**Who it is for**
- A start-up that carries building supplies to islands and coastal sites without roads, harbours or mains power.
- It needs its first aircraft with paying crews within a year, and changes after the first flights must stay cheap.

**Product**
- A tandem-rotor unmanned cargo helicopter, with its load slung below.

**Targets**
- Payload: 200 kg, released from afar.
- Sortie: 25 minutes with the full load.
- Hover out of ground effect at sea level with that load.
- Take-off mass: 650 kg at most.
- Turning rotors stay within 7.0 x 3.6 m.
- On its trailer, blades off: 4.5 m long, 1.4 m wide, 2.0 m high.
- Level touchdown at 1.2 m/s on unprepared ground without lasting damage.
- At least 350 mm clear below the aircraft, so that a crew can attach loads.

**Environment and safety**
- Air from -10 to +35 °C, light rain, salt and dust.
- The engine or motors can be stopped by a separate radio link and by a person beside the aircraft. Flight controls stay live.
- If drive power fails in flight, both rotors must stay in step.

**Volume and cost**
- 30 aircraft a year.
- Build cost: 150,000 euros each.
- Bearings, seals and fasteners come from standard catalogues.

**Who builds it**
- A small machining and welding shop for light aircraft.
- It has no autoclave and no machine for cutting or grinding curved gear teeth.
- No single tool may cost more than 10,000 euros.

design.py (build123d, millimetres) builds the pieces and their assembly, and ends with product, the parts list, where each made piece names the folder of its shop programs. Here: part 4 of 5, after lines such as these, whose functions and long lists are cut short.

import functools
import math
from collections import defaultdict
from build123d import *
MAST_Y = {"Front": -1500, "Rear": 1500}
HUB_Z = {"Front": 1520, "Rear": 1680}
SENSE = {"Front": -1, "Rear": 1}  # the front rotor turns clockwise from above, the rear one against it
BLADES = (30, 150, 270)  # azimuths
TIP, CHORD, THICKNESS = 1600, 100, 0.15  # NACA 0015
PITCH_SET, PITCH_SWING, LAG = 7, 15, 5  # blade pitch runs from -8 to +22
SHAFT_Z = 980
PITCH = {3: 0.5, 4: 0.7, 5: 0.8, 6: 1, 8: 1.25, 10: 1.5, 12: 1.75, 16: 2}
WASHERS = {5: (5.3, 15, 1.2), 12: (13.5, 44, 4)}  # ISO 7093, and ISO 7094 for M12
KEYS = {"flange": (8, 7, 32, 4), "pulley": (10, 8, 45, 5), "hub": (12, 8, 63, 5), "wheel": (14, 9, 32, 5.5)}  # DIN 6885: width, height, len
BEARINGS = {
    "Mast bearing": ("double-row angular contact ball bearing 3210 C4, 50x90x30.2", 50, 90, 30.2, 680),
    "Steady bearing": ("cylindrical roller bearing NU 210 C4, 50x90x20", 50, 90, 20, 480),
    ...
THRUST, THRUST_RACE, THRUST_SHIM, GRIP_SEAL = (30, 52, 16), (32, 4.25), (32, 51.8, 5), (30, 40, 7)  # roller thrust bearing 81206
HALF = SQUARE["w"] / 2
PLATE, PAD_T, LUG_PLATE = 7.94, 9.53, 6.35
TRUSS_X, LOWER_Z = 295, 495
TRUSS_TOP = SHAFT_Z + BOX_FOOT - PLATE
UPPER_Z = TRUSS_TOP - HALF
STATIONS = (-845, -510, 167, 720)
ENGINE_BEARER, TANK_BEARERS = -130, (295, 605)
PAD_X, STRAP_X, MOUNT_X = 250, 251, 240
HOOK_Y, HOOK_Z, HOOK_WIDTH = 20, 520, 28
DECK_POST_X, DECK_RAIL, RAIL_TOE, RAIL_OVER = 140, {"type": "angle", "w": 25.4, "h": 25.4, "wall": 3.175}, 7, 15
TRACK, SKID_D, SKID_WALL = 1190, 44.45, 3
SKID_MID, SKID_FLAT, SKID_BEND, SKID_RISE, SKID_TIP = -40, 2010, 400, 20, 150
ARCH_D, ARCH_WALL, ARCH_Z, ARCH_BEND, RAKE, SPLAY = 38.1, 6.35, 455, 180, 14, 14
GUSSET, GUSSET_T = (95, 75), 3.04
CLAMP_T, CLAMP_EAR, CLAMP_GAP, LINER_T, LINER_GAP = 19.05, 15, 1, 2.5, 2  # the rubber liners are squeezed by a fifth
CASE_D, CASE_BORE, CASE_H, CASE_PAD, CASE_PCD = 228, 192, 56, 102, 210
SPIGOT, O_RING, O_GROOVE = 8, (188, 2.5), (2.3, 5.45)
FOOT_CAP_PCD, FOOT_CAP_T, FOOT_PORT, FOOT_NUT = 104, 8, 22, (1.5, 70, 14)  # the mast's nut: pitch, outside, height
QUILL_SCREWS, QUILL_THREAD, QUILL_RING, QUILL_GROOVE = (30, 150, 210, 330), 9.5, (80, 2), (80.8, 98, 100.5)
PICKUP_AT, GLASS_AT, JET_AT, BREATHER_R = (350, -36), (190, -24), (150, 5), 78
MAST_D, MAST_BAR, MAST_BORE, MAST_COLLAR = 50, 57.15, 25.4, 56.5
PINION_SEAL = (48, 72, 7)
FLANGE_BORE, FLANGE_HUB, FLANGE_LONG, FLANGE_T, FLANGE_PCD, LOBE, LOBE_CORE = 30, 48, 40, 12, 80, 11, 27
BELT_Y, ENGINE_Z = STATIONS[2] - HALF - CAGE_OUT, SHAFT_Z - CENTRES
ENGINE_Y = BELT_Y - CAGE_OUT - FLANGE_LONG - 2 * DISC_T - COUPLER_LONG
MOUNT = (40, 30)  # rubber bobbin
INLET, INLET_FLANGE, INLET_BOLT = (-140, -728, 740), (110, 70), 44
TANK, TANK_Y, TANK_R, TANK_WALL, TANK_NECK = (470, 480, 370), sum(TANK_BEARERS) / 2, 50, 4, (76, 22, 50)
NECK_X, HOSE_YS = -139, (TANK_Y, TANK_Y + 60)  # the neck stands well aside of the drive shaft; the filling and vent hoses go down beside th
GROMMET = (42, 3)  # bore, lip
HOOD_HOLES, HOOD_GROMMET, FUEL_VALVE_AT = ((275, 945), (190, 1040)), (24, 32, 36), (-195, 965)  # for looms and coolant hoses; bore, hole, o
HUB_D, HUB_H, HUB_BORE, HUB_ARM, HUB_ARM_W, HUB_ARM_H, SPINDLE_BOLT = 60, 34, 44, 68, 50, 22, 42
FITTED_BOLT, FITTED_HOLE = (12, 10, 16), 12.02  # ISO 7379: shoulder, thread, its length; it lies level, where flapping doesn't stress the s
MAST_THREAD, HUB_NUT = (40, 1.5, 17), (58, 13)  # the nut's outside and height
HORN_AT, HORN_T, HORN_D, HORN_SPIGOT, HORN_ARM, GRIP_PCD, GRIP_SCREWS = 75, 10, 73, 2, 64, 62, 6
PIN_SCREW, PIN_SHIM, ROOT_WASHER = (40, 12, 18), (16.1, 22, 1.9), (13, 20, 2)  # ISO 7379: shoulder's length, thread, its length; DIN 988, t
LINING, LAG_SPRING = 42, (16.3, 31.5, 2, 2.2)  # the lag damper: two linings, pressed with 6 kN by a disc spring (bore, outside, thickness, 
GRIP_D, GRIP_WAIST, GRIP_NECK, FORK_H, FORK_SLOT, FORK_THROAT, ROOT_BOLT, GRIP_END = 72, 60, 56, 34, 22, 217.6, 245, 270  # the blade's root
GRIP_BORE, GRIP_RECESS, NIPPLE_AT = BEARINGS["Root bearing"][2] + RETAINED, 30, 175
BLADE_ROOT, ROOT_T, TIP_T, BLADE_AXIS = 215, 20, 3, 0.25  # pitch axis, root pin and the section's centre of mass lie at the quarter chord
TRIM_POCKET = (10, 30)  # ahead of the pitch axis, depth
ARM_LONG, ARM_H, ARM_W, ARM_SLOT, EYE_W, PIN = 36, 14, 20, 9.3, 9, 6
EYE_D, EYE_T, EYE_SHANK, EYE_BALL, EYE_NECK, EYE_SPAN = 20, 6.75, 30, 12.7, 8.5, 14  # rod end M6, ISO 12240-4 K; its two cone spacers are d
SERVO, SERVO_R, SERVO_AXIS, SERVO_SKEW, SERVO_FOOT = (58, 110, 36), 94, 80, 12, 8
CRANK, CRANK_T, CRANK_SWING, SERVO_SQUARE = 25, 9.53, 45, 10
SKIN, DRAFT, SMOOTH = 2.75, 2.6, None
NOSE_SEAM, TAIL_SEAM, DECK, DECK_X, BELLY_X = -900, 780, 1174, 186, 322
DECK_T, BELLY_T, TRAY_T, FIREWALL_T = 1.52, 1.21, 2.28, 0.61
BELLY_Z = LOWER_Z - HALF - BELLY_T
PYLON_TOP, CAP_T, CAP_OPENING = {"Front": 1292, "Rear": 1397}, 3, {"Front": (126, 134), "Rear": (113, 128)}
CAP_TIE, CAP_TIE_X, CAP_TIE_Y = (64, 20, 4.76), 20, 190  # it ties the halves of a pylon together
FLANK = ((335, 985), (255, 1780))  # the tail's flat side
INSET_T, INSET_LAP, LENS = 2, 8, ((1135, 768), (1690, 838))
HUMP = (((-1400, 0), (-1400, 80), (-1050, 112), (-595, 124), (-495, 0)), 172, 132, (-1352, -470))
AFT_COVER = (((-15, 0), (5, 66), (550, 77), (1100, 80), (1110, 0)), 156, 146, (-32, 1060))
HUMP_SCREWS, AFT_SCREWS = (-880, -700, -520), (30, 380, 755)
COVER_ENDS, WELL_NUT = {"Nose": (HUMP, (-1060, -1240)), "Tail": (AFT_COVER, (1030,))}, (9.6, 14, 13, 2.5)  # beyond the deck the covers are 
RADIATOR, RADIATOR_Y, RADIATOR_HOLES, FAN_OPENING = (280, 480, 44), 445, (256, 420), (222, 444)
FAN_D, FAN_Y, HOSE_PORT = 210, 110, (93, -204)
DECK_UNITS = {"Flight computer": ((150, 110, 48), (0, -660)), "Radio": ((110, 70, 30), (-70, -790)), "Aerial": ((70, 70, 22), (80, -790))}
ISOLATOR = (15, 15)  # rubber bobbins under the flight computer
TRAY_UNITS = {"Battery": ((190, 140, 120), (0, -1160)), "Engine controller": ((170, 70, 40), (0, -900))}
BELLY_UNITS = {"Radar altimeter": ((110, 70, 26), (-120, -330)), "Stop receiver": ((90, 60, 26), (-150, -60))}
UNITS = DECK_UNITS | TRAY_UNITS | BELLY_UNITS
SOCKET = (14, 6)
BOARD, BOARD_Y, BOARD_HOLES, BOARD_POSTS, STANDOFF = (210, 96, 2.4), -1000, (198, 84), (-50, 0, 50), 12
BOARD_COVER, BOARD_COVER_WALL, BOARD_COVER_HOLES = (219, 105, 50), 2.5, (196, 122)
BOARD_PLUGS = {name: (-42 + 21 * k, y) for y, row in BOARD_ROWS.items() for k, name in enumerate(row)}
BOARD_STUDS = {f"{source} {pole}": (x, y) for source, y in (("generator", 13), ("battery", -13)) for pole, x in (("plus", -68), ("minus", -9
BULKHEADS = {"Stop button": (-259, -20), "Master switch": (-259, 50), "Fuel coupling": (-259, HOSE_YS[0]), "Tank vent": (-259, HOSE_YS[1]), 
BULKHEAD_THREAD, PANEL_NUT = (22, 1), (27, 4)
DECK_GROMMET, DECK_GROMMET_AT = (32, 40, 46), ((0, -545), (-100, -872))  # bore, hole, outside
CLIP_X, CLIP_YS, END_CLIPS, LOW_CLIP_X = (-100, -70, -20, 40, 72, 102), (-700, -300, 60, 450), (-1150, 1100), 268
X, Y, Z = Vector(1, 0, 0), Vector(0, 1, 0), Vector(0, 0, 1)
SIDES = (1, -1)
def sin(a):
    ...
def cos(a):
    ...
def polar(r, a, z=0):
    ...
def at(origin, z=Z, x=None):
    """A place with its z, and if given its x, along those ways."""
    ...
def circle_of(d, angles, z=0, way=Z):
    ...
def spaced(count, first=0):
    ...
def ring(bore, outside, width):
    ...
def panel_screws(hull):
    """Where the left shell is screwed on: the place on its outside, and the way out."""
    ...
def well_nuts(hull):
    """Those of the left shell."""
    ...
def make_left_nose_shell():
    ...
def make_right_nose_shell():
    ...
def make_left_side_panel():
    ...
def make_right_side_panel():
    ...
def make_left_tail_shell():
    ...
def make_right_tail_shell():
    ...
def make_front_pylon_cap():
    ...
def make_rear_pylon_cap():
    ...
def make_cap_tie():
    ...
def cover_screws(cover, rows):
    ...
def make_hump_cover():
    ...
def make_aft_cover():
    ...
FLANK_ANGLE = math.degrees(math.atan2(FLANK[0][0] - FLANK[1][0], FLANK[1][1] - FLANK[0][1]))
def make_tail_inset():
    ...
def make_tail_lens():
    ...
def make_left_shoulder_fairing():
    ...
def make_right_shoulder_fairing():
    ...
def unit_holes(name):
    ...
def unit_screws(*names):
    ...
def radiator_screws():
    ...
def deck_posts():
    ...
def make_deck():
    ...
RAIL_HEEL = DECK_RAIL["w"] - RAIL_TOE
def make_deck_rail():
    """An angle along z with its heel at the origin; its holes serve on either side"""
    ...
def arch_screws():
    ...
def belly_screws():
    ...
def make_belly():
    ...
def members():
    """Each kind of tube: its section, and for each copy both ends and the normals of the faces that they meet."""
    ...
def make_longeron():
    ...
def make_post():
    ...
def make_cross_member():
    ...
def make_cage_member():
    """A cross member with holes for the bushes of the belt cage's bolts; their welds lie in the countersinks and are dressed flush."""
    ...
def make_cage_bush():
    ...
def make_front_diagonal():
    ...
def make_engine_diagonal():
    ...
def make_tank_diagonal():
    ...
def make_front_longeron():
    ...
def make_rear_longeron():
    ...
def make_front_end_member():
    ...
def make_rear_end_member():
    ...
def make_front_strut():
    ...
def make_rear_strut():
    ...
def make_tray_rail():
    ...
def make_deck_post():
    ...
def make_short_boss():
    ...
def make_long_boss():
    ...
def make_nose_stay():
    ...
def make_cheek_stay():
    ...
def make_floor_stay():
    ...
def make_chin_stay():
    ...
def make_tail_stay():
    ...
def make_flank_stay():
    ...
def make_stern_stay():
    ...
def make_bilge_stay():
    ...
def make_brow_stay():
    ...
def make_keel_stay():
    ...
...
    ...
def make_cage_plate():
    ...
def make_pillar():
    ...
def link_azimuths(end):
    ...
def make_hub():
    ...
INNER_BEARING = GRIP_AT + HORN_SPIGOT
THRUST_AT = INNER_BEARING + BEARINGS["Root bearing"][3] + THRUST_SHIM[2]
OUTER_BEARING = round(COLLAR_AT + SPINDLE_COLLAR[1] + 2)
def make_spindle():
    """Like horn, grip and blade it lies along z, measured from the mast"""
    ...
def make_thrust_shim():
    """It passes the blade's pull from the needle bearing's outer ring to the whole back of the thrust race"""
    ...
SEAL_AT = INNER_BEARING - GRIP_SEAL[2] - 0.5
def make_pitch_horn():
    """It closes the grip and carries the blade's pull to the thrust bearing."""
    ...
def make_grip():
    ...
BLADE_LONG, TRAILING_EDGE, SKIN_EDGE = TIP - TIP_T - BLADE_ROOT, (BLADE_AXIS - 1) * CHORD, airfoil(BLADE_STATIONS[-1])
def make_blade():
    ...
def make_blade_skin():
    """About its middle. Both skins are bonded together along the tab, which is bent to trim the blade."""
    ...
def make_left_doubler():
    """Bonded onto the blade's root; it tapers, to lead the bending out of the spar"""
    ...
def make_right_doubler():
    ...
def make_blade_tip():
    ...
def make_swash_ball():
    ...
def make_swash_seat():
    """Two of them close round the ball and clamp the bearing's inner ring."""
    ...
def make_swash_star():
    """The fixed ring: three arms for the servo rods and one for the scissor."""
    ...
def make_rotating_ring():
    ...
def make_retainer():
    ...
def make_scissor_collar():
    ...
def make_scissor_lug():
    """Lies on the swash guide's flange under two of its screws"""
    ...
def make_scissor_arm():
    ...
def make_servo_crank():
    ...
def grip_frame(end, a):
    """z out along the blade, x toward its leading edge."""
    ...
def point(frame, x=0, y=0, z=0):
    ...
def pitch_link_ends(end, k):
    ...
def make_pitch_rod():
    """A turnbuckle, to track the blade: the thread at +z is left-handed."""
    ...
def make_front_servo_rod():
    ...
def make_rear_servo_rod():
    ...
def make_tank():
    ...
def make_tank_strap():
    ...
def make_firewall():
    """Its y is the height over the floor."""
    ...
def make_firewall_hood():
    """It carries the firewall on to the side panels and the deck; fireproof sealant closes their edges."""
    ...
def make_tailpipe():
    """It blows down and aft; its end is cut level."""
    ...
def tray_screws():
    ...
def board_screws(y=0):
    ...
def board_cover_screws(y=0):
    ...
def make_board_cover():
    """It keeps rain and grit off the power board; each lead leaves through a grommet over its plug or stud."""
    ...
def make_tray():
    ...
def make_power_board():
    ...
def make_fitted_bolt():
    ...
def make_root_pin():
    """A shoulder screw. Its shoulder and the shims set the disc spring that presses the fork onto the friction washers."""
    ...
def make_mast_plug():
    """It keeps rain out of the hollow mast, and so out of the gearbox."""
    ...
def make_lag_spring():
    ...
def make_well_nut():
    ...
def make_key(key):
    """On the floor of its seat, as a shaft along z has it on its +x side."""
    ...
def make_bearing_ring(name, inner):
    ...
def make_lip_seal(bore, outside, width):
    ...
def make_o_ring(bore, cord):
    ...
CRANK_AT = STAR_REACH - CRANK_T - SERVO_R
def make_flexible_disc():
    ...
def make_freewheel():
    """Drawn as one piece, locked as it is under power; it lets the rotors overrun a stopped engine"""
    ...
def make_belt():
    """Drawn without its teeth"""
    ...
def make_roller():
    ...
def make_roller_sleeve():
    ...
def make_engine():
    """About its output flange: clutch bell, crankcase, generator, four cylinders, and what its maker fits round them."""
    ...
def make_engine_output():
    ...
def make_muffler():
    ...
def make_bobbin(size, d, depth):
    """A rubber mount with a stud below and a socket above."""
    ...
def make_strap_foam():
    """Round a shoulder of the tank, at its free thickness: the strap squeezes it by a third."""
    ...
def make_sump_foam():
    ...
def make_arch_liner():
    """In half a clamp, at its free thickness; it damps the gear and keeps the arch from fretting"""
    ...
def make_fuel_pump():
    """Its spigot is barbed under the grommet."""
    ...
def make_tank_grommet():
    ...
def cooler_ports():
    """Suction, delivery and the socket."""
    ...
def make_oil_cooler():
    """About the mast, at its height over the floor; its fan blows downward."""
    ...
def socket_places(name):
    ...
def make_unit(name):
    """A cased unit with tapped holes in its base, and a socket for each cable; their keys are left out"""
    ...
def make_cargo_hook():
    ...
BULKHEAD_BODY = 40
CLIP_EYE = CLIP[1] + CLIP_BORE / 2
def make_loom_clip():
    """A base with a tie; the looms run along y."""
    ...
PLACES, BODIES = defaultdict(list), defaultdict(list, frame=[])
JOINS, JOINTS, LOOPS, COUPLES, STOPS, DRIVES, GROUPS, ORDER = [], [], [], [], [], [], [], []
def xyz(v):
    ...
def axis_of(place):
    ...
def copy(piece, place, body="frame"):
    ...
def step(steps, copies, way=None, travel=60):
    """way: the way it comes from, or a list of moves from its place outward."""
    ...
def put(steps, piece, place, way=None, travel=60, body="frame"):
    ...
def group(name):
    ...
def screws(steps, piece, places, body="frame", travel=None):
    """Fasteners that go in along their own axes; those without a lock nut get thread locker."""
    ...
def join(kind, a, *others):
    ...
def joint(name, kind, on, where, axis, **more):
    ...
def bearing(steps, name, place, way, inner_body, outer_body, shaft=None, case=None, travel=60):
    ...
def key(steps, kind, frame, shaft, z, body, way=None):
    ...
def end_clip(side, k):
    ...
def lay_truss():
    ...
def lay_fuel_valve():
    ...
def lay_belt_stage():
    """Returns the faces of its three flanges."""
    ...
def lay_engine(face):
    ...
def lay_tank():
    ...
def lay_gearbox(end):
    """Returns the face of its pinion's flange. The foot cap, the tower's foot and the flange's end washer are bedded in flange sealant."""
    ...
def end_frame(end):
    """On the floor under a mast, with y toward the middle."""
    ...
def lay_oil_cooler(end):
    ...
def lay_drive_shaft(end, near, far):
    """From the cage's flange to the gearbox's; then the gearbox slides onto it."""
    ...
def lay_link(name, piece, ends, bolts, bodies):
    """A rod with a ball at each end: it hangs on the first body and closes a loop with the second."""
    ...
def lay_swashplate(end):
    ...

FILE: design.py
def lay_head(end):
    tag = end.lower()
    rotor, turning = f"{tag} rotor", f"{tag} swash ring"
    hub = Pos(0, MAST_Y[end], HUB_Z[end]) * Rot(0, 0, 90)
    key(ORDER, "hub", hub, HUB_BORE, 0, rotor)
    centre = put(ORDER, "Hub", hub, Z, 100, rotor)
    join("press", centre, f"{end} mast-1")
    put(ORDER, "Hub nut", hub * Pos(0, 0, HUB_H), Z, 30, rotor)
    join("press", put(ORDER, "Mast plug", hub * Pos(0, 0, HUB_H - 1 + MAST_THREAD[2]), Z, 30, rotor), f"{end} mast-1")
    for k, a in enumerate(BLADES):
        pitch, lag, link = (f"{tag} {name} {k + 1}" for name in ("pitch", "lag", "pitch link"))
        frame, out = grip_frame(end, a), polar(1, a)
        up, trailing = Plane(frame).y_dir * SENSE[end], polar(-SENSE[end], a + 90)
        top, foot = lay_link(link, "Pitch rod", pitch_link_ends(end, k), (-out, polar(1, link_azimuths(end)[k])), (pitch, turning))
        steps = group(f"{tag} horn {k + 1}")
        horn = put(steps, "Pitch horn", frame, body=pitch)
        join("press", put(steps, "Grip seal", frame * Pos(0, 0, SEAL_AT), out, 20, pitch), horn)
        steps = group(f"{tag} grip {k + 1}")
        spindle = put(steps, "Spindle", at(frame.position, out, trailing), body=rotor)
        step(steps, (copy("Thrust race", frame * Pos(0, 0, THRUST_AT), pitch), copy("Thrust rollers", frame * Pos(0, 0, THRUST_AT + THRUST_RACE[1]), rotor)), -out, 115)
        put(steps, "Thrust shim", frame * Pos(0, 0, THRUST_AT - THRUST_SHIM[2]), -out, 100, pitch)
        rings = [bearing(steps, name, frame * Pos(0, 0, z), way, rotor, pitch, spindle, travel=95)[1] for name, z, way in (("Root bearing", INNER_BEARING, -out), ("Grip bearing", OUTER_BEARING, out))]
        grip = put(steps, "Grip", frame, out, 80, pitch)
        screws(steps, "Grease nipple", [frame * at((0, FORK_H / 2, NIPPLE_AT), Y)], pitch)
        join("glue", grip, *rings)  # with bearing retainer: the grip slips over both, and over the thrust race
        step(steps, f"@{tag} horn {k + 1}", -out, 70)
        screws(steps, "Screw M5x20", [frame * p for p in circle_of(GRIP_PCD, spaced(GRIP_SCREWS, 30), HORN_AT, -Z)], pitch)
        step(steps, f"@{link}", -out, 60)
        screws(steps, "Screw M6x25", [top], pitch)
        step(ORDER, f"@{tag} grip {k + 1}", out, 120)
        join("press", spindle, centre)
        for piece, way, travel in (("Fitted bolt", trailing, 68), ("Lock nut M10", -trailing, 18)):
            screws(ORDER, piece, [at(frame.position + out * SPINDLE_BOLT + way * (HUB_ARM_W / 2), way, Z)], rotor, travel)
        screws(ORDER, "Screw M6x25", [foot], turning)
        root = point(frame, 0, 0, ROOT_BOLT)
        steps = group(f"{tag} blade {k + 1}")
        blade = put(steps, "Blade", frame, body=lag)
        faces_ = [Plane(frame).y_dir * side for side in SIDES]
        skins = [put(steps, "Blade skin", frame * Pos(0, 0, BLADE_ROOT + BLADE_LONG / 2) * Rot(turn, 0, 0), way, 30, lag) for turn, way in zip((0, 180), faces_)]
        doublers = [put(steps, f"{hand} doubler", frame, way, 30, lag) for hand, way in zip(("Left", "Right"), faces_)]
        join("glue", blade, *skins, *doublers, put(steps, "Blade tip", frame * Pos(0, 0, TIP - TIP_T), out, 20, lag))
        join("glue", *skins)
        join("press", put(steps, "Root bush", at(root - up * (ROOT_T / 2), up), up, 30, lag), blade, *doublers)
        screws(steps, "Set screw M8x8", [frame * Pos(TRIM_POCKET[0], 0, TIP - TIP_T)], lag, 15)
        step(ORDER, f"@{tag} blade {k + 1}", out, 70)
        washers = step(ORDER, [copy("Friction washer", at(root + way * (ROOT_T / 2), way), pitch) for way in faces_], Plane(frame).x_dir, 60)
        join("glue", grip, *washers)
        put(ORDER, "Lag spring", at(root + up * (FORK_H / 2), up), up, 20, pitch)
        for high in (0, PIN_SHIM[2]):
            put(ORDER, "Pin shim", at(root + up * (FORK_H / 2 + LAG_SPRING[3] + high), up), up, 20, pitch)
        put(ORDER, "Root pin", at(root + up * (PIN_SCREW[0] - FORK_H / 2), up), up, 62, pitch)
        put(ORDER, "Root washer", at(root - up * (FORK_H / 2), -up), -up, 20, pitch)
        screws(ORDER, "Lock nut M12", [at(root - up * (FORK_H / 2 + ROOT_WASHER[2]), -up)], pitch)
        joint(pitch, "hinge", rotor, frame.position + out * THRUST_AT, out * SENSE[end], range=[-PITCH_SWING, PITCH_SWING])
        joint(lag, "hinge", pitch, root, up, range=[-LAG, LAG], holds_by=[washers[0], doublers[0]])
        STOPS.extend({"joint": lag, "at": side * LAG, "between": [doublers[0], grip]} for side in SIDES)


def lay_units(steps, units, under, thickness):
    for name, (_, place) in units.items():
        isolated = name == "Flight computer"
        if isolated:
            aside, base = group("flight computer"), under + thickness + ISOLATOR[1]
            GROUPS.append(GROUPS.pop(-2))
            put(aside, name, Pos(*place, base))
            screws(aside, "Isolator", [at((x, y, base), -Z) for x, y in unit_screws(name)])
            step(steps, "@flight computer", Z)
        else:
            put(steps, name, Pos(*place, under + thickness), Z)
        screws(steps, "Button screw M5x8" if isolated else "Button screw M5x12", [at((x, y, under), -Z) for x, y in unit_screws(name)])


def lay_tray():
    steps, z = group("board cover"), LOWER_Z + HALF
    put(steps, "Board cover", Pos(0, BOARD_Y, z + TRAY_T))
    for piece, leads in (("Lead grommet", BOARD_PLUGS), ("Power grommet", BOARD_STUDS)):
        screws(steps, piece, [Pos(x, BOARD_Y + y, z + TRAY_T + BOARD_COVER[2] - BOARD_COVER_WALL) for x, y in leads.values()])
    steps = group("tray")
    tray = put(steps, "Tray", Pos(0, 0, z))
    join("press", tray, *step(steps, [copy("Stand-off", Pos(x, y, z)) for x, y in board_screws(BOARD_Y)], -Z, 20))
    put(steps, "Power board", Pos(0, BOARD_Y, z + STANDOFF), Z)
    screws(steps, "Screw M3x8", [Pos(x, y, z + STANDOFF + BOARD[2]) for x, y in board_screws(BOARD_Y)])
    lay_units(steps, TRAY_UNITS, z, TRAY_T)
    join("press", tray, *screws(steps, "Clinch nut M5", [at((x, y, z), -Z) for x, y in board_cover_screws(BOARD_Y)]))
    step(steps, "@board cover", Z, 140)
    screws(steps, "Button screw M5x8", [Pos(x, y, z + TRAY_T + BOARD_COVER_WALL) for x, y in board_cover_screws(BOARD_Y)])
    step(ORDER, "@tray", [Z * 10, Y * -395, X * 600])
    screws(ORDER, "Button screw M8x12", [Pos(x, y, z + TRAY_T) for x, y in tray_screws()])


def lay_hook():
    reach = HOOK_WIDTH / 2 + LUG_PLATE
    put(ORDER, "Cargo hook", Pos(0, HOOK_Y, HOOK_Z), -Z, 100)
    screws(ORDER, "Screw M12x60", [at((reach, HOOK_Y, HOOK_Z), X)])
    screws(ORDER, "Lock nut M12", [at((-reach, HOOK_Y, HOOK_Z), -X)], travel=22)


def lay_landing_gear():
    steps = group("belly")
    put(steps, "Belly", Pos(0, 0, BELLY_Z))
    lay_units(steps, BELLY_UNITS, BELLY_Z, BELLY_T)
    for name, place in BULKHEADS.items():
        screws(steps, name, [at((*place, BELLY_Z), -Z)], travel=BULKHEAD_BODY + 4)
        screws(steps, "Panel nut", [Pos(*place, BELLY_Z + BELLY_T)], travel=BULKHEAD_BODY + 4)
    step(ORDER, "@belly", -Z, 120)
    screws(ORDER, "Button screw M8x12", [at((x, y, BELLY_Z), -Z) for x, y in belly_screws()])

    stations = ((STATIONS[0], 1), (STATIONS[3], -1))  # and the way from its feet to the middle
    sockets = {}
    for y, inward in stations:
        steps, crown = group(f"arch at {y}"), at((0, y, ARCH_Z), (0, inward * sin(RAKE), cos(RAKE)), X * inward)
        put(steps, "Arch", crown)
        for side in SIDES:
            foot = crown * up_leg(side * inward, 0)
            sockets[y, side] = put(steps, "Skid socket", foot, -axis_of(foot), 110), foot
            screws(steps, "Screw M6x55", [foot * leg_bolt(-1)])
            screws(steps, "Lock nut M6", [foot * leg_bolt(1)])
    steps = group("landing gear")
    skids = {1: put(steps, "Skid", Pos(TRACK / 2, SKID_MID, SKID_D / 2))}
    skids[-1] = copy("Skid", Pos(-TRACK / 2, SKID_MID, SKID_D / 2))
    for y, inward in stations:
        step(steps, f"@arch at {y}", Z)
        if inward > 0:
            step(steps, skids[-1], -Z)
        for side in SIDES:
            socket, foot = sockets[y, side]
            leg = axis_of(foot)
            join("weld", socket, skids[side])
            join("weld", put(steps, "Gusset", at(foot.position, (Y * inward).cross(leg), Y * inward) * Pos(0, 0, -GUSSET_T / 2), Y * inward + leg), socket, skids[side])
    along, up = skid_tip()
    for side in SIDES:
        for way in SIDES:
            out = Vector(0, way * cos(SKID_RISE), sin(SKID_RISE))
            join("glue", put(steps, "Skid plug", at((side * TRACK / 2, SKID_MID + way * along, SKID_D / 2 + up), out), out, 25), skids[side])
    seats = [Vector(side * PAD_X, y, ARCH_Z) for y, _ in stations for side in SIDES]
    for piece, way in (("Arch saddle", Y), ("Arch cap", -Y)):
        for k, p in enumerate(seats, 1):
            steps, place = group(f"{piece.lower()} {k}"), at(p - X * (CLAMP_T / 2), X, way)
            join("glue", put(steps, piece, place), put(steps, "Arch liner", place, way.cross(X), 30))
            step(ORDER, f"@{piece.lower()} {k}", -Z)
        if piece == "Arch saddle":
            step(ORDER, "@landing gear", -Z, 100)
    screws(ORDER, "Screw M8x50", [at((x, y, ARCH_Z - CLAMP_EAR), -Z) for x, y in arch_screws()])


def lay_skin():
    for side, hand in zip(SIDES, ("Left", "Right")):
        flip = lambda v: Vector(side * v.X, v.Y, v.Z)
        for hull, piece, end in (("Nose", "nose shell", "Front"), ("Side", "side panel", None), ("Tail", "tail shell", "Rear")):
            name = f"{hand} {piece}"
            if end:
                steps = group(name.lower())
                half = put(steps, name, Pos(0, 0, 0))
                cap = put(steps, f"{end} pylon cap", Pos(0, MAST_Y[end], PYLON_TOP[end] + CAP_T * (side < 0)) * Rot(0, 180 * (side < 0), 0), Z)
                join("glue", cap, half)
                if side > 0:
                    join("glue", put(steps, "Cap tie", end_frame(end) * Pos(0, -CAP_TIE_Y, PYLON_TOP[end] - CAP_TIE[2]), [Z * -5, X * -80]), cap)
                screws(steps, "Well nut", [Pos(side * x, y, DECK) for x, y in well_nuts(hull)])
                if hull == "Nose":
                    join("glue", put(steps, f"{hand} shoulder fairing", Pos(0, 0, 0), flip(X + Z)), half)
                else:
                    out, run = flip(polar(1, FLANK_ANGLE)), flip(polar(1, FLANK_ANGLE + 90))
                    inside = at(flip(Vector(*FLANK[0], 0)) - out * SKIN, out * side, run)
                    inset = put(steps, "Tail inset", inside * Pos(0, 0, -INSET_T * (side > 0)), -out)
                    join("glue", inset, half, put(steps, "Tail lens", inside * Pos(0, 0, -CAP_T * (side < 0)), out))
                step(ORDER, f"@{name.lower()}", X * side, 400)
                screws(ORDER, "Button screw M5x8", [Pos(side * CAP_TIE_X, MAST_Y[end] + math.copysign(CAP_TIE_Y, MAST_Y[end]), PYLON_TOP[end] + CAP_T)])
            else:
                put(ORDER, name, Pos(0, 0, 0), X * side, 300)
            heads = [at(flip(p), flip(way)) for p, way in panel_screws(hull)]
            if hull == "Side":
                screws(ORDER, "Wide washer", heads)
                heads = [head * Pos(0, 0, WASHERS[5][2]) for head in heads]
            screws(ORDER, "Button screw M5x12", heads)

    steps, under = group("deck"), DECK - DECK_T
    deck = put(steps, "Deck", Pos(0, 0, under))
    covers = (("Hump cover", cover_screws(HUMP, HUMP_SCREWS)), ("Aft cover", cover_screws(AFT_COVER, AFT_SCREWS)))
    join("press", deck, *screws(steps, "Clinch nut M5", [at((x, y, under), -Z) for _, points in covers for x, y in points]))
    put(steps, "Radiator", Pos(0, RADIATOR_Y, DECK), Z)
    screws(steps, "Button screw M5x12", [at((x, y, under), -Z) for x, y in radiator_screws()])
    lay_units(steps, DECK_UNITS, under, DECK_T)
    screws(steps, "Deck grommet", [Pos(x, y, under) for x, y in DECK_GROMMET_AT])
    for side, y in zip(SIDES, (STATIONS[3], STATIONS[0])):
        put(ORDER, "Deck rail", at((side * (DECK_POST_X + RAIL_HEEL), y + side * RAIL_OVER, under), Y * -side, X * -side), [Z * 30, X * 600])
    step(ORDER, "@deck", [Z * 100, X * 600])
    screws(ORDER, "Button screw M5x12", [Pos(x, y, DECK) for x, y in deck_posts()])
    for name, points in covers:
        put(ORDER, name, Pos(0, 0, DECK), [Z * 90, X * 600])
        screws(ORDER, "Button screw M5x8", [Pos(x, y, DECK + SKIN) for x, y in points])
    screws(ORDER, "Button screw M5x20", [Pos(x, y, DECK + SKIN) for ends in COVER_ENDS.values() for x, y in cover_screws(*ends)])


def lay_out():
    lay_truss()
    lay_hook()
    for end in MAST_Y:
        lay_oil_cooler(end)
    lay_tray()
    flanges = lay_belt_stage()
    lay_engine(flanges["engine"])
    lay_tank()
    for end in MAST_Y:
        lay_drive_shaft(end, flanges[end], lay_gearbox(end))
    lay_fuel_valve()
    lay_landing_gear()
    for end in MAST_Y:
        lay_swashplate(end)
        lay_head(end)
    lay_skin()


def copies(piece, shape):
    return [place * shape for place in PLACES[piece]]


# ================================================================ cables and hoses
def cable(d, *points, finish="black rubber"):
    points = [Vector(p) for p in points]
    ways = [(b - a).normalized() for a, b in zip(points, points[1:])]
    return {"d": d, "finish": finish, "through": [["frame", xyz(p), xyz((u + v).normalized())] for p, u, v in zip(points, ways[:1] + ways, ways + ways[-1:])]}


def from_board(name, rise=60):
    x, y = (BOARD_PLUGS | BOARD_STUDS)[name]
    plug_ = Vector(x, BOARD_Y + y, LOWER_Z + HALF + STANDOFF + BOARD[2])
    return plug_, plug_ + Z * 42, plug_ + Z * rise


def servo_socket(end, k):
    return point(Pos(0, MAST_Y[end], SHAFT_Z) * servo_frames()[k], 0, SERVO[1] - SERVO_AXIS + 6, -SERVO[2] / 2)


def from_socket(name, k, lead=25):
    base = DECK if name in DECK_UNITS else LOWER_Z + HALF + TRAY_T if name in TRAY_UNITS else BELLY_Z + BELLY_T
    place = Pos(*UNITS[name][1], base + ISOLATOR[1] * (name == "Flight computer")) * socket_places(name)[k]
    return point(place, 0, 0, SOCKET[1]), point(place, 0, 0, SOCKET[1] + lead)


def tied(x, y, aside=0, over=0, base=TRUSS_TOP):
    return x + aside, y, base + CLIP_EYE + over


def to_computer(k):
    """Up through the deck's grommet."""
    x, y = DECK_GROMMET_AT[0][0] + 4.4 * (k - 2.5), DECK_GROMMET_AT[0][1] + 5 * (-1) ** k
    socket, lead = from_socket("Flight computer", k)
    return (x, y, DECK - 45), (x, y, DECK - 10), (x, y, DECK + 4), lead, socket


def through_hood(side, k, aside=0, over=0):
    """Aft through one of the firewall's grommets."""
    x, z = HOOD_HOLES[k]
    return [(side * x + aside, STATIONS[2] + HALF + y, z + over) for y in (-15, 0, 15)]


def longeron(side, ys, aside=0, over=0):
    return [tied(side * TRUSS_X, y, aside, over) for y in ys]


def on_floor(side, ys, aside=0, over=0):
    return [tied(side * LOW_CLIP_X, y, aside, over, LOWER_Z + HALF) for y in ys]


def rotor_looms(end):
    """A lead for each servo, the oil cooler and the speed pickup, and the two oil hoses."""
    tag, mast_, frame, front, out = end.lower(), Vector(0, MAST_Y[end], 0), end_frame(end), STATIONS[0], []

    def run(name, u, v):
        x = BOARD_PLUGS[name][0]
        if end == "Front":
            return *from_board(name), (x + 25, -1036, 660), (170 + u, -1040 - v, 820), (205 + u, -1085, 912 + v), tied(*end_clip(1, 0), u, v), (200 + u, -1300, 945 + v), (174 + u, -1400, 975 + v), (172 + u, -1480, 1010 + v)
        return (*from_board(name), (x + 40, -960, 660), (215 + u, -960 - v, 850), (250 + u, -925, 925 + v), (290 + u, front, 922 + v), *longeron(1, CLIP_YS[:3], u, v), *through_hood(1, 0, u, v),
                *longeron(1, CLIP_YS[3:], u, v), (290 + u, STATIONS[3], 918 + v), (255 + u, 1030, 918 + v), tied(*end_clip(1, 1), u, v), (195 + u, 1250, 975 + v))

    over_servos = (((-8, 1196),), ((-10, 1212), (30, 1212), (70, 1212), (110, 1205)), ((-55, 1198), (-80, 1198)))  # azimuth, height
    for k, (u, v) in enumerate(((4, 4), (4, -4), (-4, -4))):
        socket, a = servo_socket(end, k), -24 - 7 * k
        out.append(cable(6, *run(f"{tag} servo {k + 1}", u, v), mast_ + polar(140, a, 1085), mast_ + polar(92, a - 2, 1172), *(mast_ + polar(82, *p) for p in over_servos[k]), socket + Z * 12, socket))
    suction, delivery, socket = ([point(frame * port, 0, 0, SOCKET[1] + lead) for lead in (0, 25)] for port in cooler_ports())
    lead = (*from_board("front cooler"), (-15, -1040, 760)) if end == "Front" else (*run("rear cooler", -4, 4)[:-3], (235, 900, 925), (140, 1020, 870), (40, 1065, 835))
    out.append(cable(6, *lead, *socket[::-1]))
    pickup, jet = ([point(frame, *polar(CASE_D / 2 - 1.5 + PLUGS[name][3] + lead, a, SHAFT_Z + z)) for lead in (0, 25)] for name, (a, z) in (("Speed pickup", PICKUP_AT), ("Oil jet", JET_AT)))
    if end == "Front":
        out.append(cable(4, *pickup, (192, -1480, 950), (198, -1400, 962), (205, -1300, 962), tied(*end_clip(1, 0), -4, 5), (150, -1000, 940), (50, -900, 930), tied(CLIP_X[3], front, 0, 8), (40, -700, 1010), (25, -570, 1080), *to_computer(5)))
    else:
        out.append(cable(4, *pickup, (-192, 1480, 950), (-200, 1400, 960), tied(*end_clip(-1, 1)), (-290, 720, 920), *longeron(-1, CLIP_YS[3:], 0, 6), *through_hood(-1, 0, -3, 7)[::-1],
                         *longeron(-1, CLIP_YS[2:0:-1], -3, 7), (-220, -460, 980), (-50, -535, 1080), *to_computer(0)))
    union = point(frame * Pos(0, 0, SHAFT_Z) * foot_ports()[0], 0, 0, PLUGS["Oil union"][3])
    return out + [
        cable(12, union, union - Z * 12, point(frame, FOOT_PORT, 50, suction[0].Z - 8), *suction[::-1]),
        cable(10, *delivery, point(frame, -115, 180, 970), point(frame, -152, 120, 985), *jet[::-1]),
    ]


def looms():
    front, floor_ys, red, blue = STATIONS[0], (*STATIONS[:2], ENGINE_BEARER), {"finish": "red rubber"}, {"finish": "dark blue rubber"}
    engine = lambda x, y, z: Vector(x, ENGINE_Y + y, ENGINE_Z + z)
    pump = lambda x, y, rise: Vector(NECK_X + x, TANK_Y + y, LOWER_Z + HALF + TANK[2] + TANK_NECK[1] + GROMMET[1] + 12 + rise)
    belly = lambda name, rise=15: [Vector(*BULKHEADS[name], BELLY_Z + BULKHEAD_BODY + z) for z in (rise, 0)]
    valve = lambda y, x=0: Vector(FUEL_VALVE_AT[0] + x, STATIONS[2] + HALF + y, FUEL_VALVE_AT[1])
    over_front = lambda k, u=0, v=0: [(CLIP_X[k] + u, front - 70 - v, 850), tied(CLIP_X[k], front - 20, u, v), tied(CLIP_X[k], front, u, v), tied(CLIP_X[k], front + 30, u, v)]
    fan_y, coax = RADIATOR_Y - FAN_Y, DECK_GROMMET_AT[1]
    out = [lead for end in MAST_Y for lead in rotor_looms(end)]
    for k, (pole, colour) in enumerate((("minus", {}), ("plus", red))):
        x, side = BOARD_STUDS[f"battery {pole}"][0], 2 * k - 1
        out += [
            cable(9, *from_socket("Battery", k), (x + 8, -1100, 700), (x, -1030, 660), *from_board(f"battery {pole}")[::-1], **colour),
            cable(9, *from_board(f"generator {pole}"), (x + 15, -990, 680), (20 + 8 * side, -975, 780), *over_front(3, 5 * side, -2), (22 + 14 * side, -690, 885), engine(18 * side, -590, 150), engine(18 * side, -590, 83), **colour),
            cable(12, *from_socket("Battery", 3 + k), (CLIP_X[4 + k] - 15, -1090, 760), (CLIP_X[4 + k], -970, 810), *over_front(4 + k), (58 + 26 * k, -660, 905), engine(52 + 22 * k, -525, 170), engine(52 + 22 * k, -525, 114), **colour),
            cable(6, *from_board(f"avionics {k + 1}"), (-8 - 38 * k, -955 - 75 * k, 700), (-50 - 12 * k, -935 - 30 * k, 800), *over_front(1, -4 * side, -3), (-60 - 4 * side, -700, 975), (-22 - 4 * side, -565, 1080), *to_computer(3 - k)),
        ]
    return out + [
        cable(10, engine(-50, -590, 69), engine(-50, -592, 170), engine(-75, -540, 225), (-220, -450, 920), *longeron(-1, CLIP_YS[1:3], 5, -2), *through_hood(-1, 0, 5, -2), (-250, 270, 1000), (-200, 320, 1090), (-145, fan_y, 1135), (-FAN_D / 2, fan_y, 1138), **red),
        cable(6, *from_board("hook", 50), (110, -1020, 600), (200, -950, 570), (250, -900, 530), *on_floor(1, floor_ys), (LOW_CLIP_X, -65, 523), (215, -10, 545), (70, 15, 585), (8, HOOK_Y, 580), (0, HOOK_Y, HOOK_Z + 26)),
        cable(6, *from_board("engine", 55), (-20, -932, 608), *from_socket("Engine controller", 2)[::-1]),
        cable(6, *from_board("stop switch", 55), (-80, -950, 610), (-170, -940, 585), (-250, -900, 530), *on_floor(-1, floor_ys, 2, -4), (-255, -95, 545), (-210, -70, 570), *from_socket("Stop receiver", 0)[::-1]),
        cable(5, *from_socket("Stop receiver", 1), (-175, -42, 580), (-235, -25, 575), *belly("Stop button")),
        cable(4, *from_socket("Stop receiver", 2), (-135, -35, 570), (-170, 12, 565), *belly("Stop aerial")),
        cable(4, *from_socket("Battery", 2), (-40, -1185, 690), (-130, -1170, 660), (-190, -1000, 570), (-250, -905, 542), *on_floor(-1, floor_ys, -4, 3), (-276, -60, 545), (-268, 20, 562), *belly("Master switch")),
        cable(12, *from_socket("Engine controller", 3, 80), *over_front(2), (-15, -720, 912), engine(-15, -615, 180), engine(-15, -565, 170)),
        cable(5, *from_socket("Engine controller", 0, 60), *over_front(0), (-200, -790, 920), (-285, -745, 916), *longeron(-1, (CLIP_YS[0], -650, *CLIP_YS[1:3]), -6, -3), *through_hood(-1, 0, -6, -3), (-250, 300, 955), pump(5, -45, 45), pump(14, -20, 15), pump(14, -20, 0)),
        cable(4, pump(24, 0, 0), pump(24, 0, 25), pump(24, -70, 55), (-135, 250, 965), valve(28, 35), valve(28, 9.5)),
        cable(4, *from_socket("Engine controller", 1, 60), (-62, -895, 800), *over_front(1, 0, 5)[1:], (-80, -700, 985), (-40, -570, 1085), *to_computer(1)),
        cable(4, *from_socket("Radar altimeter", 0, 15), (-170, -335, 548), (-262, -400, 540), *on_floor(-1, STATIONS[1:2], 3, 5), (-270, -570, 545), (-272, -600, 640), (-270, -600, 800), (-255, -600, 880), (-120, -600, 1030), (-15, -580, 1070), *to_computer(4)),
        cable(4, *from_socket("Flight computer", 6, 130), (-22, -878, DECK + 25), *from_socket("Radio", 0)[::-1]),
        cable(3, *from_socket("Flight computer", 7, 130), (54, -878, DECK + 23), *from_socket("Aerial", 0)[::-1]),
        cable(4, *from_socket("Radio", 1, 22), (*coax, DECK - 2), (*coax, DECK - 30), (coax[0], -885, 970), *over_front(0, 0, 6)[1:], (-240, -740, 880), (-266, -615, 800), (-264, -610, 640), (-250, -520, 590), (-228, -450, 548), *belly("Link aerial", 12)),
        cable(10, pump(-5, -22, 0), pump(-5, -22, 15), pump(-20, -80, 55), valve(BULKHEAD_BODY + 30), valve(BULKHEAD_BODY), **blue),
        cable(10, valve(-15), valve(-45), (-150, 20, 955), (-70, -90, 890), engine(-10, -140, 148), engine(0, -190, 140), **blue),
        cable(18, *belly("Fuel coupling", 60)[::-1], *((HALF + CLIP_EYE - TRUSS_X, HOSE_YS[0], UPPER_Z + z) for z in (-40, 0, 35)), pump(-72, 0, 70), pump(-18, 0, 12), pump(-18, 0, 0), **blue),
        cable(8, *belly("Tank vent", 60)[::-1], *((HALF + CLIP_EYE - TRUSS_X, HOSE_YS[1], UPPER_Z + z) for z in (-40, 0, 35)), pump(-62, 42, 65), pump(0, 22, 12), pump(0, 22, 0), **blue),
        *(cable(22, (side * HOSE_PORT[0], RADIATOR_Y + HOSE_PORT[1], DECK - 30), (side * 95, 241, 1120), (side * 145, 240, 1055), *through_hood(side, 1)[::-1], (side * 180, -120, 1010), (side * 130, y + 12, 920), (side * 130, y, ENGINE_Z + 159))
          for side, y in ((1, ENGINE_Y - 235), (-1, ENGINE_Y - 270))),
    ]


# ================================================================ bill of materials
def made(material, finish, *names, **more):
    return {name: {"folder": name.lower().replace(" ", "_").replace("-", "_"), "material": material, "finish": finish, **more} for name in names}


def thread(d, start, end, male=False, pitch=None):
    return {"male": male, "d": d, "pitch": pitch or PITCH[d], "from": xyz(start), "to": xyz(end)}


def bought(name, grams, finish="steel", *threads, **more):
    return {"bought": name, "grams": grams, "finish": finish, **({"threads": list(threads)} if threads else {}), **more}

def bill():
    dark, black = "#3b3c3f paint", "black anodised"
    pieces = {
        **made("structural steel S355", "dark grey paint", *members(), "Cage member", "Cage bush", "Pad", "Gearbox plate", "Hook lug", "Top brace", "Post cap"),
        **made("ABS", dark, *(f"{hand} {piece}" for hand in ("Left", "Right") for piece in ("nose shell", "tail shell")), "Front pylon cap", "Rear pylon cap", "Hump cover"),
        **made("PC", dark, "Aft cover", "Left side panel", "Right side panel"),
        **made("ASA", "black plastic", "Board cover"),
        **made("ABS", "#2a2b2d plastic", "Tail inset", "Blade tip"),
        **made("acrylic", "#d9dbdc plastic", "Tail lens"),
        **made("PA12", "#202123 paint", "Left shoulder fairing", "Right shoulder fairing"),
        **made("aluminium 5052-H32", dark, "Deck", "Belly"),
        **made("aluminium 5052-H32", "aluminium", "Tray"),
        **made("aluminium 6061-T6", "#46484b paint", "Skid", "Skid socket", "Gusset"),
        **made("aluminium 7075-T6", "#46484b paint", "Arch"),
        **made("aluminium 7075-T6", "anodised aluminium", "Blade", "Left doubler", "Right doubler", "Coupler"),
        **made("aluminium 5052-H32", "anodised aluminium", "Blade skin"),
        **made("aluminium 6061-T6", black, "Arch saddle", "Arch cap", "Skid plug", "Front tower", "Rear tower", "Cage plate", "Pillar", "Small pulley", "Large pulley"),
        **made("aluminium 6061-T6", "anodised aluminium", "Gear case", "Sump", "Lid", "Quill", "Shaft end", "Front drive tube", "Rear drive tube", "Pulley flange", "Foot cap", "Deck rail", "Cap tie"),
        **made("aluminium 7075-T6", black, "Grip", "Pitch horn", "Swash guide", "Swash ball", "Swash seat", "Swash star", "Rotating ring", "Retainer", "Scissor collar", "Scissor lug", "Scissor arm", "Servo crank"),
        **made("alloy steel 42CrMo4", "blackened steel", "Front mast", "Rear mast", "Hub", "Spindle", "Thrust shim", "Pinion spacer", "Upper shaft", "Lower shaft", "Drive flange", "Pitch rod", "Front servo rod", "Rear servo rod"),
        **made("case-hardening steel 16MnCr5", "steel", "Bevel wheel", "Bevel pinion"),
        **made("stainless steel 304", "stainless steel", "Tank strap", "Firewall", "Firewall hood", "Tailpipe", "Quill shim"),
        **made("HDPE", "black plastic", "Tank"),
        **made("FR4", "green", "Power board"),
    }
    d, pitch, length = MAST_THREAD
    for end in MAST_Y:
        top = HUB_Z[end] - SHAFT_Z + HUB_H - 1 + length
        pieces[f"{end} mast"]["threads"] = [thread(d, Z * (top - length + 3.15), Z * top, True, pitch), thread(MAST_D, Z * MAST_FOOT, Z * FOOT_RELIEF[0], True, FOOT_NUT[0])]
    # Cap screws are grade 12.9; button screws, bolts and nuts 10.9; all are zinc-flake coated, black
    standards = {"Screw": "ISO4762", "Button screw": "ISO7380", "Set screw": "ISO4026", "Bolt": "ISO4017", "Lock nut": "ISO7040", "Thin nut": "ISO4035", "Clinch nut": "CLINCH"}
    for name in PLACES:
        kind, _, size = name.rpartition(" ")
        if kind in standards:
            pieces[name] = {"bought": f"{standards[kind]} {size}", "finish": "blackened steel"}
    for name, (sold_as, *_, grams) in BEARINGS.items():
        pieces |= {f"{name} inner": bought(sold_as, round(0.4 * grams)), f"{name} outer": bought(sold_as, round(0.6 * grams))}
    for kind, (width, height, length, _) in KEYS.items():
        pieces[f"{kind.capitalize()} key"] = bought(f"parallel key DIN 6885 A {width}x{height}x{length}", round(width * height * length * 0.0074))
    for name, (d, length, *_) in PLUGS.items():
        pieces[name] = bought(f"{PLUG_NAMES[name]} M{d} with sealing ring", round(d ** 2 / 10), "brass" if name != "Speed pickup" else "stainless steel", thread(d, (0, 0, 0), Z * -length, True))
    units = {"Flight computer": ("triple flight computer with inertial sensors and barometer, two feeds of 28 V 20 W", 900), "Radio": ("data link radio 28 V 25 W", 350), "Aerial": ("satellite navigation aerial", 150),
             "Battery": ("LiFePO4 battery 25.6 V 15 Ah with protection, thermistor, charge limiter, main contactor, and fuses of 60 A for the bus and 150 A for the starter", 4500),
             "Engine controller": ("ignition and injection computer with speed governor, 28 V 60 W", 900), "Radar altimeter": ("radar altimeter 28 V 5 W", 300),
             "Stop receiver": ("flight termination receiver 28 V 3 W with a 15 A contact", 200)}
    for name in UNITS:
        pieces[name] = bought(*units[name], "black plastic", *(thread(5, (x, y, 0), (x, y, 13)) for x, y in unit_holes(name)))
    engine = ("petrol motor, turbocharged flat-four aero engine, 117 kW at 5800 rpm, with throttle actuator, air filter, lagged headers, wet sump, water-cooled charge and oil coolers, "
              "centrifugal clutch, starter and fused 28 V 70 A generator")
    servo = "brushless servo 28 V, 25 N m, 200:1, with driver and absolute encoder"
    rod_end, roller, thrust = "rod end M6, ISO 12240-4 K, with two cone spacers", "flanged tension roller 125x58 on sealed ball bearings", "roller thrust bearing 81206, 30x52x16"
    inlet, bulkhead_thread = Vector(INLET) - (0, ENGINE_Y, ENGINE_Z), thread(BULKHEAD_THREAD[0], (0, 0, 0), Z * -14, True, BULKHEAD_THREAD[1])
    return pieces | {
        "Engine": bought(engine, 86000, "dark grey paint", *(thread(8, inlet + X * (side * INLET_BOLT), inlet + (side * INLET_BOLT, 18, 0)) for side in SIDES)),
        "Engine output": bought(engine, 1100, "steel", *(thread(8, polar(FLANGE_PCD / 2, a), polar(FLANGE_PCD / 2, a, FLANGE_T)) for a in spaced(3))),
        "Muffler": bought("stainless muffler 110x440 in an insulating jacket, with its gasket", 3600, "stainless steel", material="stainless steel 304"),
        "Engine mount": bought("anti-vibration mount 40x30, 70 Shore, M8 stud and M8 socket", 90, "black rubber", thread(8, (0, 0, 0), Z * -10, True), thread(8, Z * MOUNT[1], Z * (MOUNT[1] - 11))),
        "Radiator": bought("radiator 280x480x44 with filler cap, thermostatic switch and two fans 28 V 300 W", 7500, "aluminium", *(thread(5, (x, y - RADIATOR_Y, 0), (x, y - RADIATOR_Y, 13)) for x, y in radiator_screws())),
        "Fuel pump": bought("in-tank twin fuel pump 28 V 60 W with filter, regulator, level sender, and ports for filling and venting", 900, "aluminium"),
        "Tank grommet": bought("fuel tank grommet 42x50", 12, "black rubber", material="rubber FKM"),
        "Cargo hook": bought("cargo hook 450 kg with 28 V release and load cell", 1300),
        "Stop button": bought("sealed latching stop button M22, 28 V 15 A", 45, "red plastic", bulkhead_thread),
        "Master switch": bought("sealed key switch M22, 28 V 5 A", 50, "black plastic", bulkhead_thread),
        "Link aerial": bought("low-profile data link aerial, bulkhead M22", 45, "black plastic", bulkhead_thread),
        "Stop aerial": bought("low-profile UHF aerial, bulkhead M22", 45, "black plastic", bulkhead_thread),
        "Fuel valve": bought("fuel shut-off solenoid valve 28 V 8 W, shut without current, bulkhead M22", 110, "stainless steel", bulkhead_thread),
        "Oil cooler": bought("oil cooling unit 28 V 130 W, 30 W/K, with gear pump, filter, fan, and temperature and pressure sensors", 2300, "aluminium"),
        "Isolator": bought("anti-vibration mount 15x15, M5 stud and M5 socket", 7, "black rubber", thread(5, (0, 0, 0), Z * -10, True), thread(5, Z * ISOLATOR[1], Z * (ISOLATOR[1] - 8))),
        "Well nut": bought("rubber well nut M5", 3, "black rubber", thread(5, (0, 0, 0), Z * -(WELL_NUT[1] + WELL_NUT[3])), material="rubber EPDM"),
        "Firewall grommet": bought("fireproof grommet 24x32", 4, "red rubber", material="silicone"),
        "Lead grommet": bought("split cable grommet 6x16", 2, "black rubber", material="rubber EPDM"),
        "Power grommet": bought("split cable grommet 9x16", 2, "black rubber", material="rubber EPDM"),
        "Arch liner": bought("rubber strip 19x2.5, 70 Shore", 3, "black rubber", material="rubber CR"),
        "Mast nut": bought("self-locking shaft nut M50x1.5, 70x14", 170, "steel", thread(MAST_D, (0, 0, 0), Z * FOOT_NUT[2], pitch=FOOT_NUT[0])),
        "Hub nut": bought("self-locking shaft nut M40x1.5, 58x13", 130, "steel", thread(MAST_THREAD[0], (0, 0, 0), Z * HUB_NUT[1], pitch=MAST_THREAD[1])),
        "Mast plug": bought("push-in rubber plug for a 25.4 mm bore", 22, "black rubber", material="rubber FKM"),
        "Fitted bolt": bought("shoulder screw ISO 7379 12x50, 12.9", 68, "blackened steel", thread(FITTED_BOLT[1], Z * -HUB_ARM_W, Z * -(HUB_ARM_W + FITTED_BOLT[2]), True)),
        "Root pin": bought("shoulder screw ISO 7379 16x40, 12.9", 112, "blackened steel", thread(PIN_SCREW[1], Z * -PIN_SCREW[0], Z * -(PIN_SCREW[0] + PIN_SCREW[2]), True)),
        "Pin shim": bought("shim ring DIN 988 16x22x1.9", 3),
        "Root bush": bought("steel-backed PTFE bush ISO 3547, 16x18x20", 8),
        "Lag spring": bought("disc spring DIN 2093 31.5x16.3x2, 2.75 free", 9, "blackened steel"),
        "Left-hand nut": bought("thin nut M6 with a left-hand thread", 1, "blackened steel", thread(6, (0, 0, 0), Z * 3)),
        "Left-hand rod end": bought(f"left-hand {rod_end}", 20, "blackened steel", thread(6, Z * EYE_SHANK, Z * (EYE_SHANK - 16))),
        "Left-hand rod end ball": bought(f"left-hand {rod_end}", 6),
        "Fuel coupling": bought("dry-break refuelling coupling, bulkhead M22", 70, "aluminium", bulkhead_thread),
        "Tank vent": bought("tank vent with flame arrestor, bulkhead M22", 50, "aluminium", bulkhead_thread),
        "Panel nut": bought("panel nut M22x1", 8, "brass", thread(BULKHEAD_THREAD[0], (0, 0, 0), Z * PANEL_NUT[1], pitch=BULKHEAD_THREAD[1])),
        "Deck grommet": bought("cable grommet 32x40", 6, "black rubber", material="rubber EPDM"),
        "Loom clip": bought("bonded cable tie mount with its tie", 2, "black plastic", material="PA6"),
        "Sump foam": bought("self-adhesive foam strip 15x6", 1, "black rubber", material="foam"),
        "Strap foam": bought("self-adhesive foam strip 25x6", 2, "black rubber", material="foam"),
        "Servo": bought(servo, 1000, black),
        "Servo output": bought(servo, 35, "steel", thread(5, Z * (CRANK_AT + CRANK_T - 0.3), Z * (CRANK_AT + CRANK_T - 15))),
        "Rod end": bought(rod_end, 20, "blackened steel", thread(6, Z * EYE_SHANK, Z * (EYE_SHANK - 16))),
        "Rod end ball": bought(rod_end, 6),
        "Short eye bolt": bought("eye bolt DIN 444 A M6x40, 8.8", 13, "blackened steel", thread(6, Z * 18, Z * 40, True)),
        "Long eye bolt": bought("eye bolt DIN 444 A M6x50, 8.8", 15, "blackened steel", thread(6, Z * 28, Z * 50, True)),
        "Scissor pin": {"bought": f"ISO2338 {PIN}x{ARM_W}"},
        "Thrust race": bought(thrust, 42),
        "Thrust rollers": bought(thrust, 81),
        "Mast shim": bought("shim ring DIN 988 50x62x1", 8),
        "Grease ring": bought("Nilos sealing ring for NU 210", 9),
        "Friction washer": bought("friction washer of brake lining, 18x42x1", 3, "black plastic"),
        "Wide washer": bought("washer ISO 7093 M5", 2, "blackened steel"),
        "Root washer": bought("washer ISO 7092 M12", 3, "blackened steel"),
        "End washer": bought("washer ISO 7094 M12", 43),
        "Flexible disc": bought("cord-reinforced flexible disc coupling with six steel sleeves, 80 bolt circle, 420 N m", 320, "black plastic"),
        "Freewheel": bought("sprag freewheel 35x80x70 with its own bearings and two keyways, 800 N m", 1800),
        "Belt": bought("toothed belt 8M-1200-50, polyurethane with carbon cord", 290, "black rubber", material="rubber"),
        "Roller": bought(roller, 420),
        "Roller sleeve": bought(roller, 140),
        "Mast seal": bought("rotary shaft seal 50x68x8", 25, "black rubber", material="rubber FKM"),
        "Grip seal": bought("rotary shaft seal 30x40x7", 8, "black rubber", material="rubber NBR"),
        "Pinion seal": bought("rotary shaft seal 48x72x7", 28, "black rubber", material="rubber FKM"),
        "O-ring": {"bought": f"ORING {O_RING[0]}x{O_RING[1]}"},
        "Quill O-ring": {"bought": f"ORING {QUILL_RING[0]}x{QUILL_RING[1]}"},
        "Stand-off": {"bought": f"STANDOFF M3x{STANDOFF}"},
    }


PLUGS = {"Drain plug": (12, 9, 17, 6), "Breather": (10, 12, 14, 20), "Sight glass": (16, 12, 20, 7), "Speed pickup": (12, 22, 17, 18),
         "Oil jet": (12, 20, 17, 18), "Oil union": (12, 9, 17, 18), "Grease nipple": (6, 6, 7, 5.5)}  # thread, its length, hexagon, height
PLUG_NAMES = {"Drain plug": "magnetic drain plug", "Breather": "gearbox breather", "Sight glass": "oil sight glass", "Speed pickup": "magnetic speed pickup",
              "Oil jet": "angled oil jet", "Oil union": "hose union", "Grease nipple": "flush grease nipple"}


def collective(angle):
    return {f"{end.lower()} servo {k}": angle for end in MAST_Y for k in (1, 2, 3)}


if __name__ == "__main__":
    lay_out()
    assembly = Compound(children=[
        *copies("Cross member", make_cross_member()),  # Cross member
        *copies("Longeron", make_longeron()),  # Longeron
        *copies("Cage member", make_cage_member()),  # Cage member
        *copies("Tray rail", make_tray_rail()),  # Tray rail
        *copies("Pad", make_pad()),  # Pad
        *copies("Hook lug", make_hook_lug()),  # Hook lug
        *copies("Post", make_post()),  # Post
        *copies("Front diagonal", make_front_diagonal()),  # Front diagonal
        *copies("Engine diagonal", make_engine_diagonal()),  # Engine diagonal
        *copies("Tank diagonal", make_tank_diagonal()),  # Tank diagonal
        *copies("Cage bush", make_cage_bush()),  # Cage bush
        *copies("Front longeron", make_front_longeron()),  # Front longeron
        *copies("Front end member", make_front_end_member()),  # Front end member
        *copies("Front strut", make_front_strut()),  # Front strut
        *copies("Gearbox plate", make_gearbox_plate()),  # Gearbox plate
        *copies("Rear longeron", make_rear_longeron()),  # Rear longeron
        *copies("Rear end member", make_rear_end_member()),  # Rear end member
        *copies("Rear strut", make_rear_strut()),  # Rear strut
        *copies("Deck post", make_deck_post()),  # Deck post
        *copies("Short boss", make_short_boss()),  # Short boss
        *copies("Long boss", make_long_boss()),  # Long boss
        *copies("Nose stay", make_nose_stay()),  # Nose stay
        *copies("Cheek stay", make_cheek_stay()),  # Cheek stay
        *copies("Tail stay", make_tail_stay()),  # Tail stay
        *copies("Flank stay", make_flank_stay()),  # Flank stay
        *copies("Stern stay", make_stern_stay()),  # Stern stay
        *copies("Floor stay", make_floor_stay()),  # Floor stay
        *copies("Chin stay", make_chin_stay()),  # Chin stay
        *copies("Bilge stay", make_bilge_stay()),  # Bilge stay
        *copies("Brow stay", make_brow_stay()),  # Brow stay
        *copies("Keel stay", make_keel_stay()),  # Keel stay
        *copies("Frame diagonal", make_frame_diagonal()),  # Frame diagonal
        *copies("Front floor diagonal", make_front_floor_diagonal()),  # Front floor diagonal
        *copies("Engine floor diagonal", make_engine_floor_diagonal()),  # Engine floor diagonal
        *copies("Front bearer", make_front_bearer()),  # Front bearer
        *copies("Rear bearer", make_rear_bearer()),  # Rear bearer
        *copies("Front inner strut", make_front_inner_strut()),  # Front inner strut
        *copies("Rear inner strut", make_rear_inner_strut()),  # Rear inner strut
        *copies("Front top diagonal", make_front_top_diagonal()),  # Front top diagonal
        *copies("Rear top diagonal", make_rear_top_diagonal()),  # Rear top diagonal
        *copies("Jaw stay", make_jaw_stay()),  # Jaw stay
        *copies("Top brace", make_top_brace()),  # Top brace
        *copies("Post cap", make_post_cap()),  # Post cap
        *copies("Tray", make_tray()),  # Tray
        *copies("Power board", make_power_board()),  # Power board
        *copies("Lower shaft", make_lower_shaft()),  # Lower shaft
        *copies("Small pulley", make_small_pulley()),  # Small pulley
        *copies("Upper shaft", make_upper_shaft()),  # Upper shaft
        *copies("Large pulley", make_large_pulley()),  # Large pulley
        *copies("Cage plate", make_cage_plate()),  # Cage plate
        *copies("Pillar", make_pillar()),  # Pillar
        *copies("Drive flange", make_drive_flange()),  # Drive flange
        *copies("Firewall", make_firewall()),  # Firewall
        *copies("Tailpipe", make_tailpipe()),  # Tailpipe
        *copies("Tank", make_tank()),  # Tank
        *copies("Tank strap", make_tank_strap()),  # Tank strap
        *copies("Front mast", make_front_mast()),  # Front mast
        *copies("Bevel wheel", make_bevel_wheel()),  # Bevel wheel
        *copies("Quill", make_quill()),  # Quill
        *copies("Bevel pinion", make_bevel_pinion()),  # Bevel pinion
        *copies("Pinion spacer", make_pinion_spacer()),  # Pinion spacer
        *copies("Lid", make_lid()),  # Lid
        *copies("Front tower", make_front_tower()),  # Front tower
        *copies("Swash guide", make_swash_guide()),  # Swash guide
        *copies("Sump", make_sump()),  # Sump
        *copies("Gear case", make_gear_case()),  # Gear case
        *copies("Servo crank", make_servo_crank()),  # Servo crank
        *copies("Scissor lug", make_scissor_lug()),  # Scissor lug
        *copies("Front drive tube", make_front_drive_tube()),  # Front drive tube
        *copies("Shaft end", make_shaft_end()),  # Shaft end
        *copies("Rear mast", make_rear_mast()),  # Rear mast
        *copies("Rear tower", make_rear_tower()),  # Rear tower
        *copies("Rear drive tube", make_rear_drive_tube()),  # Rear drive tube
        *copies("Belly", make_belly()),  # Belly
        *copies("Skid", make_skid()),  # Skid
        *copies("Arch", make_arch()),  # Arch
        *copies("Gusset", make_gusset()),  # Gusset
        *copies("Skid plug", make_skid_plug()),  # Skid plug
        *copies("Arch saddle", make_arch_saddle()),  # Arch saddle
        *copies("Arch cap", make_arch_cap()),  # Arch cap
        *copies("Rotating ring", make_rotating_ring()),  # Rotating ring
        *copies("Retainer", make_retainer()),  # Retainer
        *copies("Swash star", make_swash_star()),  # Swash star
        *copies("Swash seat", make_swash_seat()),  # Swash seat
        *copies("Swash ball", make_swash_ball()),  # Swash ball
        *copies("Scissor arm", make_scissor_arm()),  # Scissor arm
        *copies("Front servo rod", make_front_servo_rod()),  # Front servo rod
        *copies("Scissor collar", make_scissor_collar()),  # Scissor collar
        *copies("Hub", make_hub()),  # Hub
        *copies("Hub nut", ring(MAST_THREAD[0], *HUB_NUT)),  # Hub nut
        *copies("Mast plug", make_mast_plug()),  # Mast plug
        *copies("Pitch rod", make_pitch_rod()),  # Pitch rod
        *copies("Spindle", make_spindle()),  # Spindle
        *copies("Thrust shim", make_thrust_shim()),  # Thrust shim
        *copies("Grip", make_grip()),  # Grip
        *copies("Pitch horn", make_pitch_horn()),  # Pitch horn
        *copies("Blade", make_blade()),  # Blade
        *copies("Blade tip", make_blade_tip()),  # Blade tip
        *copies("Root pin", make_root_pin()),  # Root pin
        *copies("Rear servo rod", make_rear_servo_rod()),  # Rear servo rod
        *copies("Left nose shell", make_left_nose_shell()),  # Left nose shell
        *copies("Front pylon cap", make_front_pylon_cap()),  # Front pylon cap
        *copies("Left shoulder fairing", make_left_shoulder_fairing()),  # Left shoulder fairing
        *copies("Left side panel", make_left_side_panel()),  # Left side panel
        *copies("Left tail shell", make_left_tail_shell()),  # Left tail shell
        *copies("Rear pylon cap", make_rear_pylon_cap()),  # Rear pylon cap
        *copies("Tail inset", make_tail_inset()),  # Tail inset
        *copies("Tail lens", make_tail_lens()),  # Tail lens
        *copies("Right nose shell", make_right_nose_shell()),  # Right nose shell
        *copies("Right shoulder fairing", make_right_shoulder_fairing()),  # Right shoulder fairing
        *copies("Right side panel", make_right_side_panel()),  # Right side panel
        *copies("Right tail shell", make_right_tail_shell()),  # Right tail shell
        *copies("Deck", make_deck()),  # Deck
        *copies("Deck rail", make_deck_rail()),  # Deck rail
        *copies("Hump cover", make_hump_cover()),  # Hump cover
        *copies("Aft cover", make_aft_cover()),  # Aft cover
        *copies("Cap tie", make_cap_tie()),  # Cap tie
        *copies("Board cover", make_board_cover()),  # Board cover
        *copies("Firewall hood", make_firewall_hood()),  # Firewall hood
        *copies("Coupler", make_coupler()),  # Coupler
        *copies("Pulley flange", make_pulley_flange()),  # Pulley flange
        *copies("Foot cap", make_foot_cap()),  # Foot cap
        *copies("Quill shim", make_quill_shim()),  # Quill shim
        *copies("Skid socket", make_skid_socket()),  # Skid socket
        *copies("Blade skin", make_blade_skin()),  # Blade skin
        *copies("Left doubler", make_left_doubler()),  # Left doubler
        *copies("Right doubler", make_right_doubler()),  # Right doubler
        *copies("Oil cooler", make_oil_cooler()),  # Oil cooler
        *copies("Arch liner", make_arch_liner()),  # Arch liner
        *copies("Well nut", make_well_nut()),  # Well nut
        *copies("Fitted bolt", make_fitted_bolt()),  # Fitted bolt
        *copies("Lag spring", make_lag_spring()),  # Lag spring
        *copies("Loom clip", make_loom_clip()),  # Loom clip
        *copies("Cargo hook", make_cargo_hook()),  # Cargo hook
        *copies("Stand-off", ring(3, 4.2, STANDOFF)),  # Stand-off
        *copies("Battery", make_unit("Battery")),  # Battery
        *copies("Engine controller", make_unit("Engine controller")),  # Engine controller
        *copies("Pulley key", make_key("pulley")),  # Pulley key
        *copies("Freewheel", make_freewheel()),  # Freewheel
        *copies("Pulley bearing inner", make_bearing_ring("Pulley bearing", True)),  # Pulley bearing inner
        *copies("Pulley bearing outer", make_bearing_ring("Pulley bearing", False)),  # Pulley bearing outer
        *copies("Belt", make_belt()),  # Belt
        *copies("Roller sleeve", make_roller_sleeve()),  # Roller sleeve
        *copies("Roller", make_roller()),  # Roller
        *copies("Flange key", make_key("flange")),  # Flange key
        *copies("End washer", ring(*WASHERS[12])),  # End washer
        *copies("Flexible disc", make_flexible_disc()),  # Flexible disc
        *copies("Engine mount", make_bobbin(MOUNT, 8, 11)),  # Engine mount
        *copies("Isolator", make_bobbin(ISOLATOR, 5, 8)),  # Isolator
        *copies("Engine", make_engine()),  # Engine
        *copies("Engine output", make_engine_output()),  # Engine output
        *copies("Muffler", make_muffler()),  # Muffler
        *copies("Tank grommet", make_tank_grommet()),  # Tank grommet
        *copies("Fuel pump", make_fuel_pump()),  # Fuel pump
        *copies("Sump foam", make_sump_foam()),  # Sump foam
        *copies("Strap foam", make_strap_foam()),  # Strap foam
        *copies("Wheel key", make_key("wheel")),  # Wheel key
        *copies("Mast bearing inner", make_bearing_ring("Mast bearing", True)),  # Mast bearing inner
        *copies("Mast bearing outer", make_bearing_ring("Mast bearing", False)),  # Mast bearing outer
        *copies("Quill O-ring", make_o_ring(*QUILL_RING)),  # Quill O-ring
        *copies("Pinion bearing inner", make_bearing_ring("Pinion bearing", True)),  # Pinion bearing inner
        *copies("Pinion bearing outer", make_bearing_ring("Pinion bearing", False)),  # Pinion bearing outer
        *copies("Pinion seal", make_lip_seal(*PINION_SEAL)),  # Pinion seal
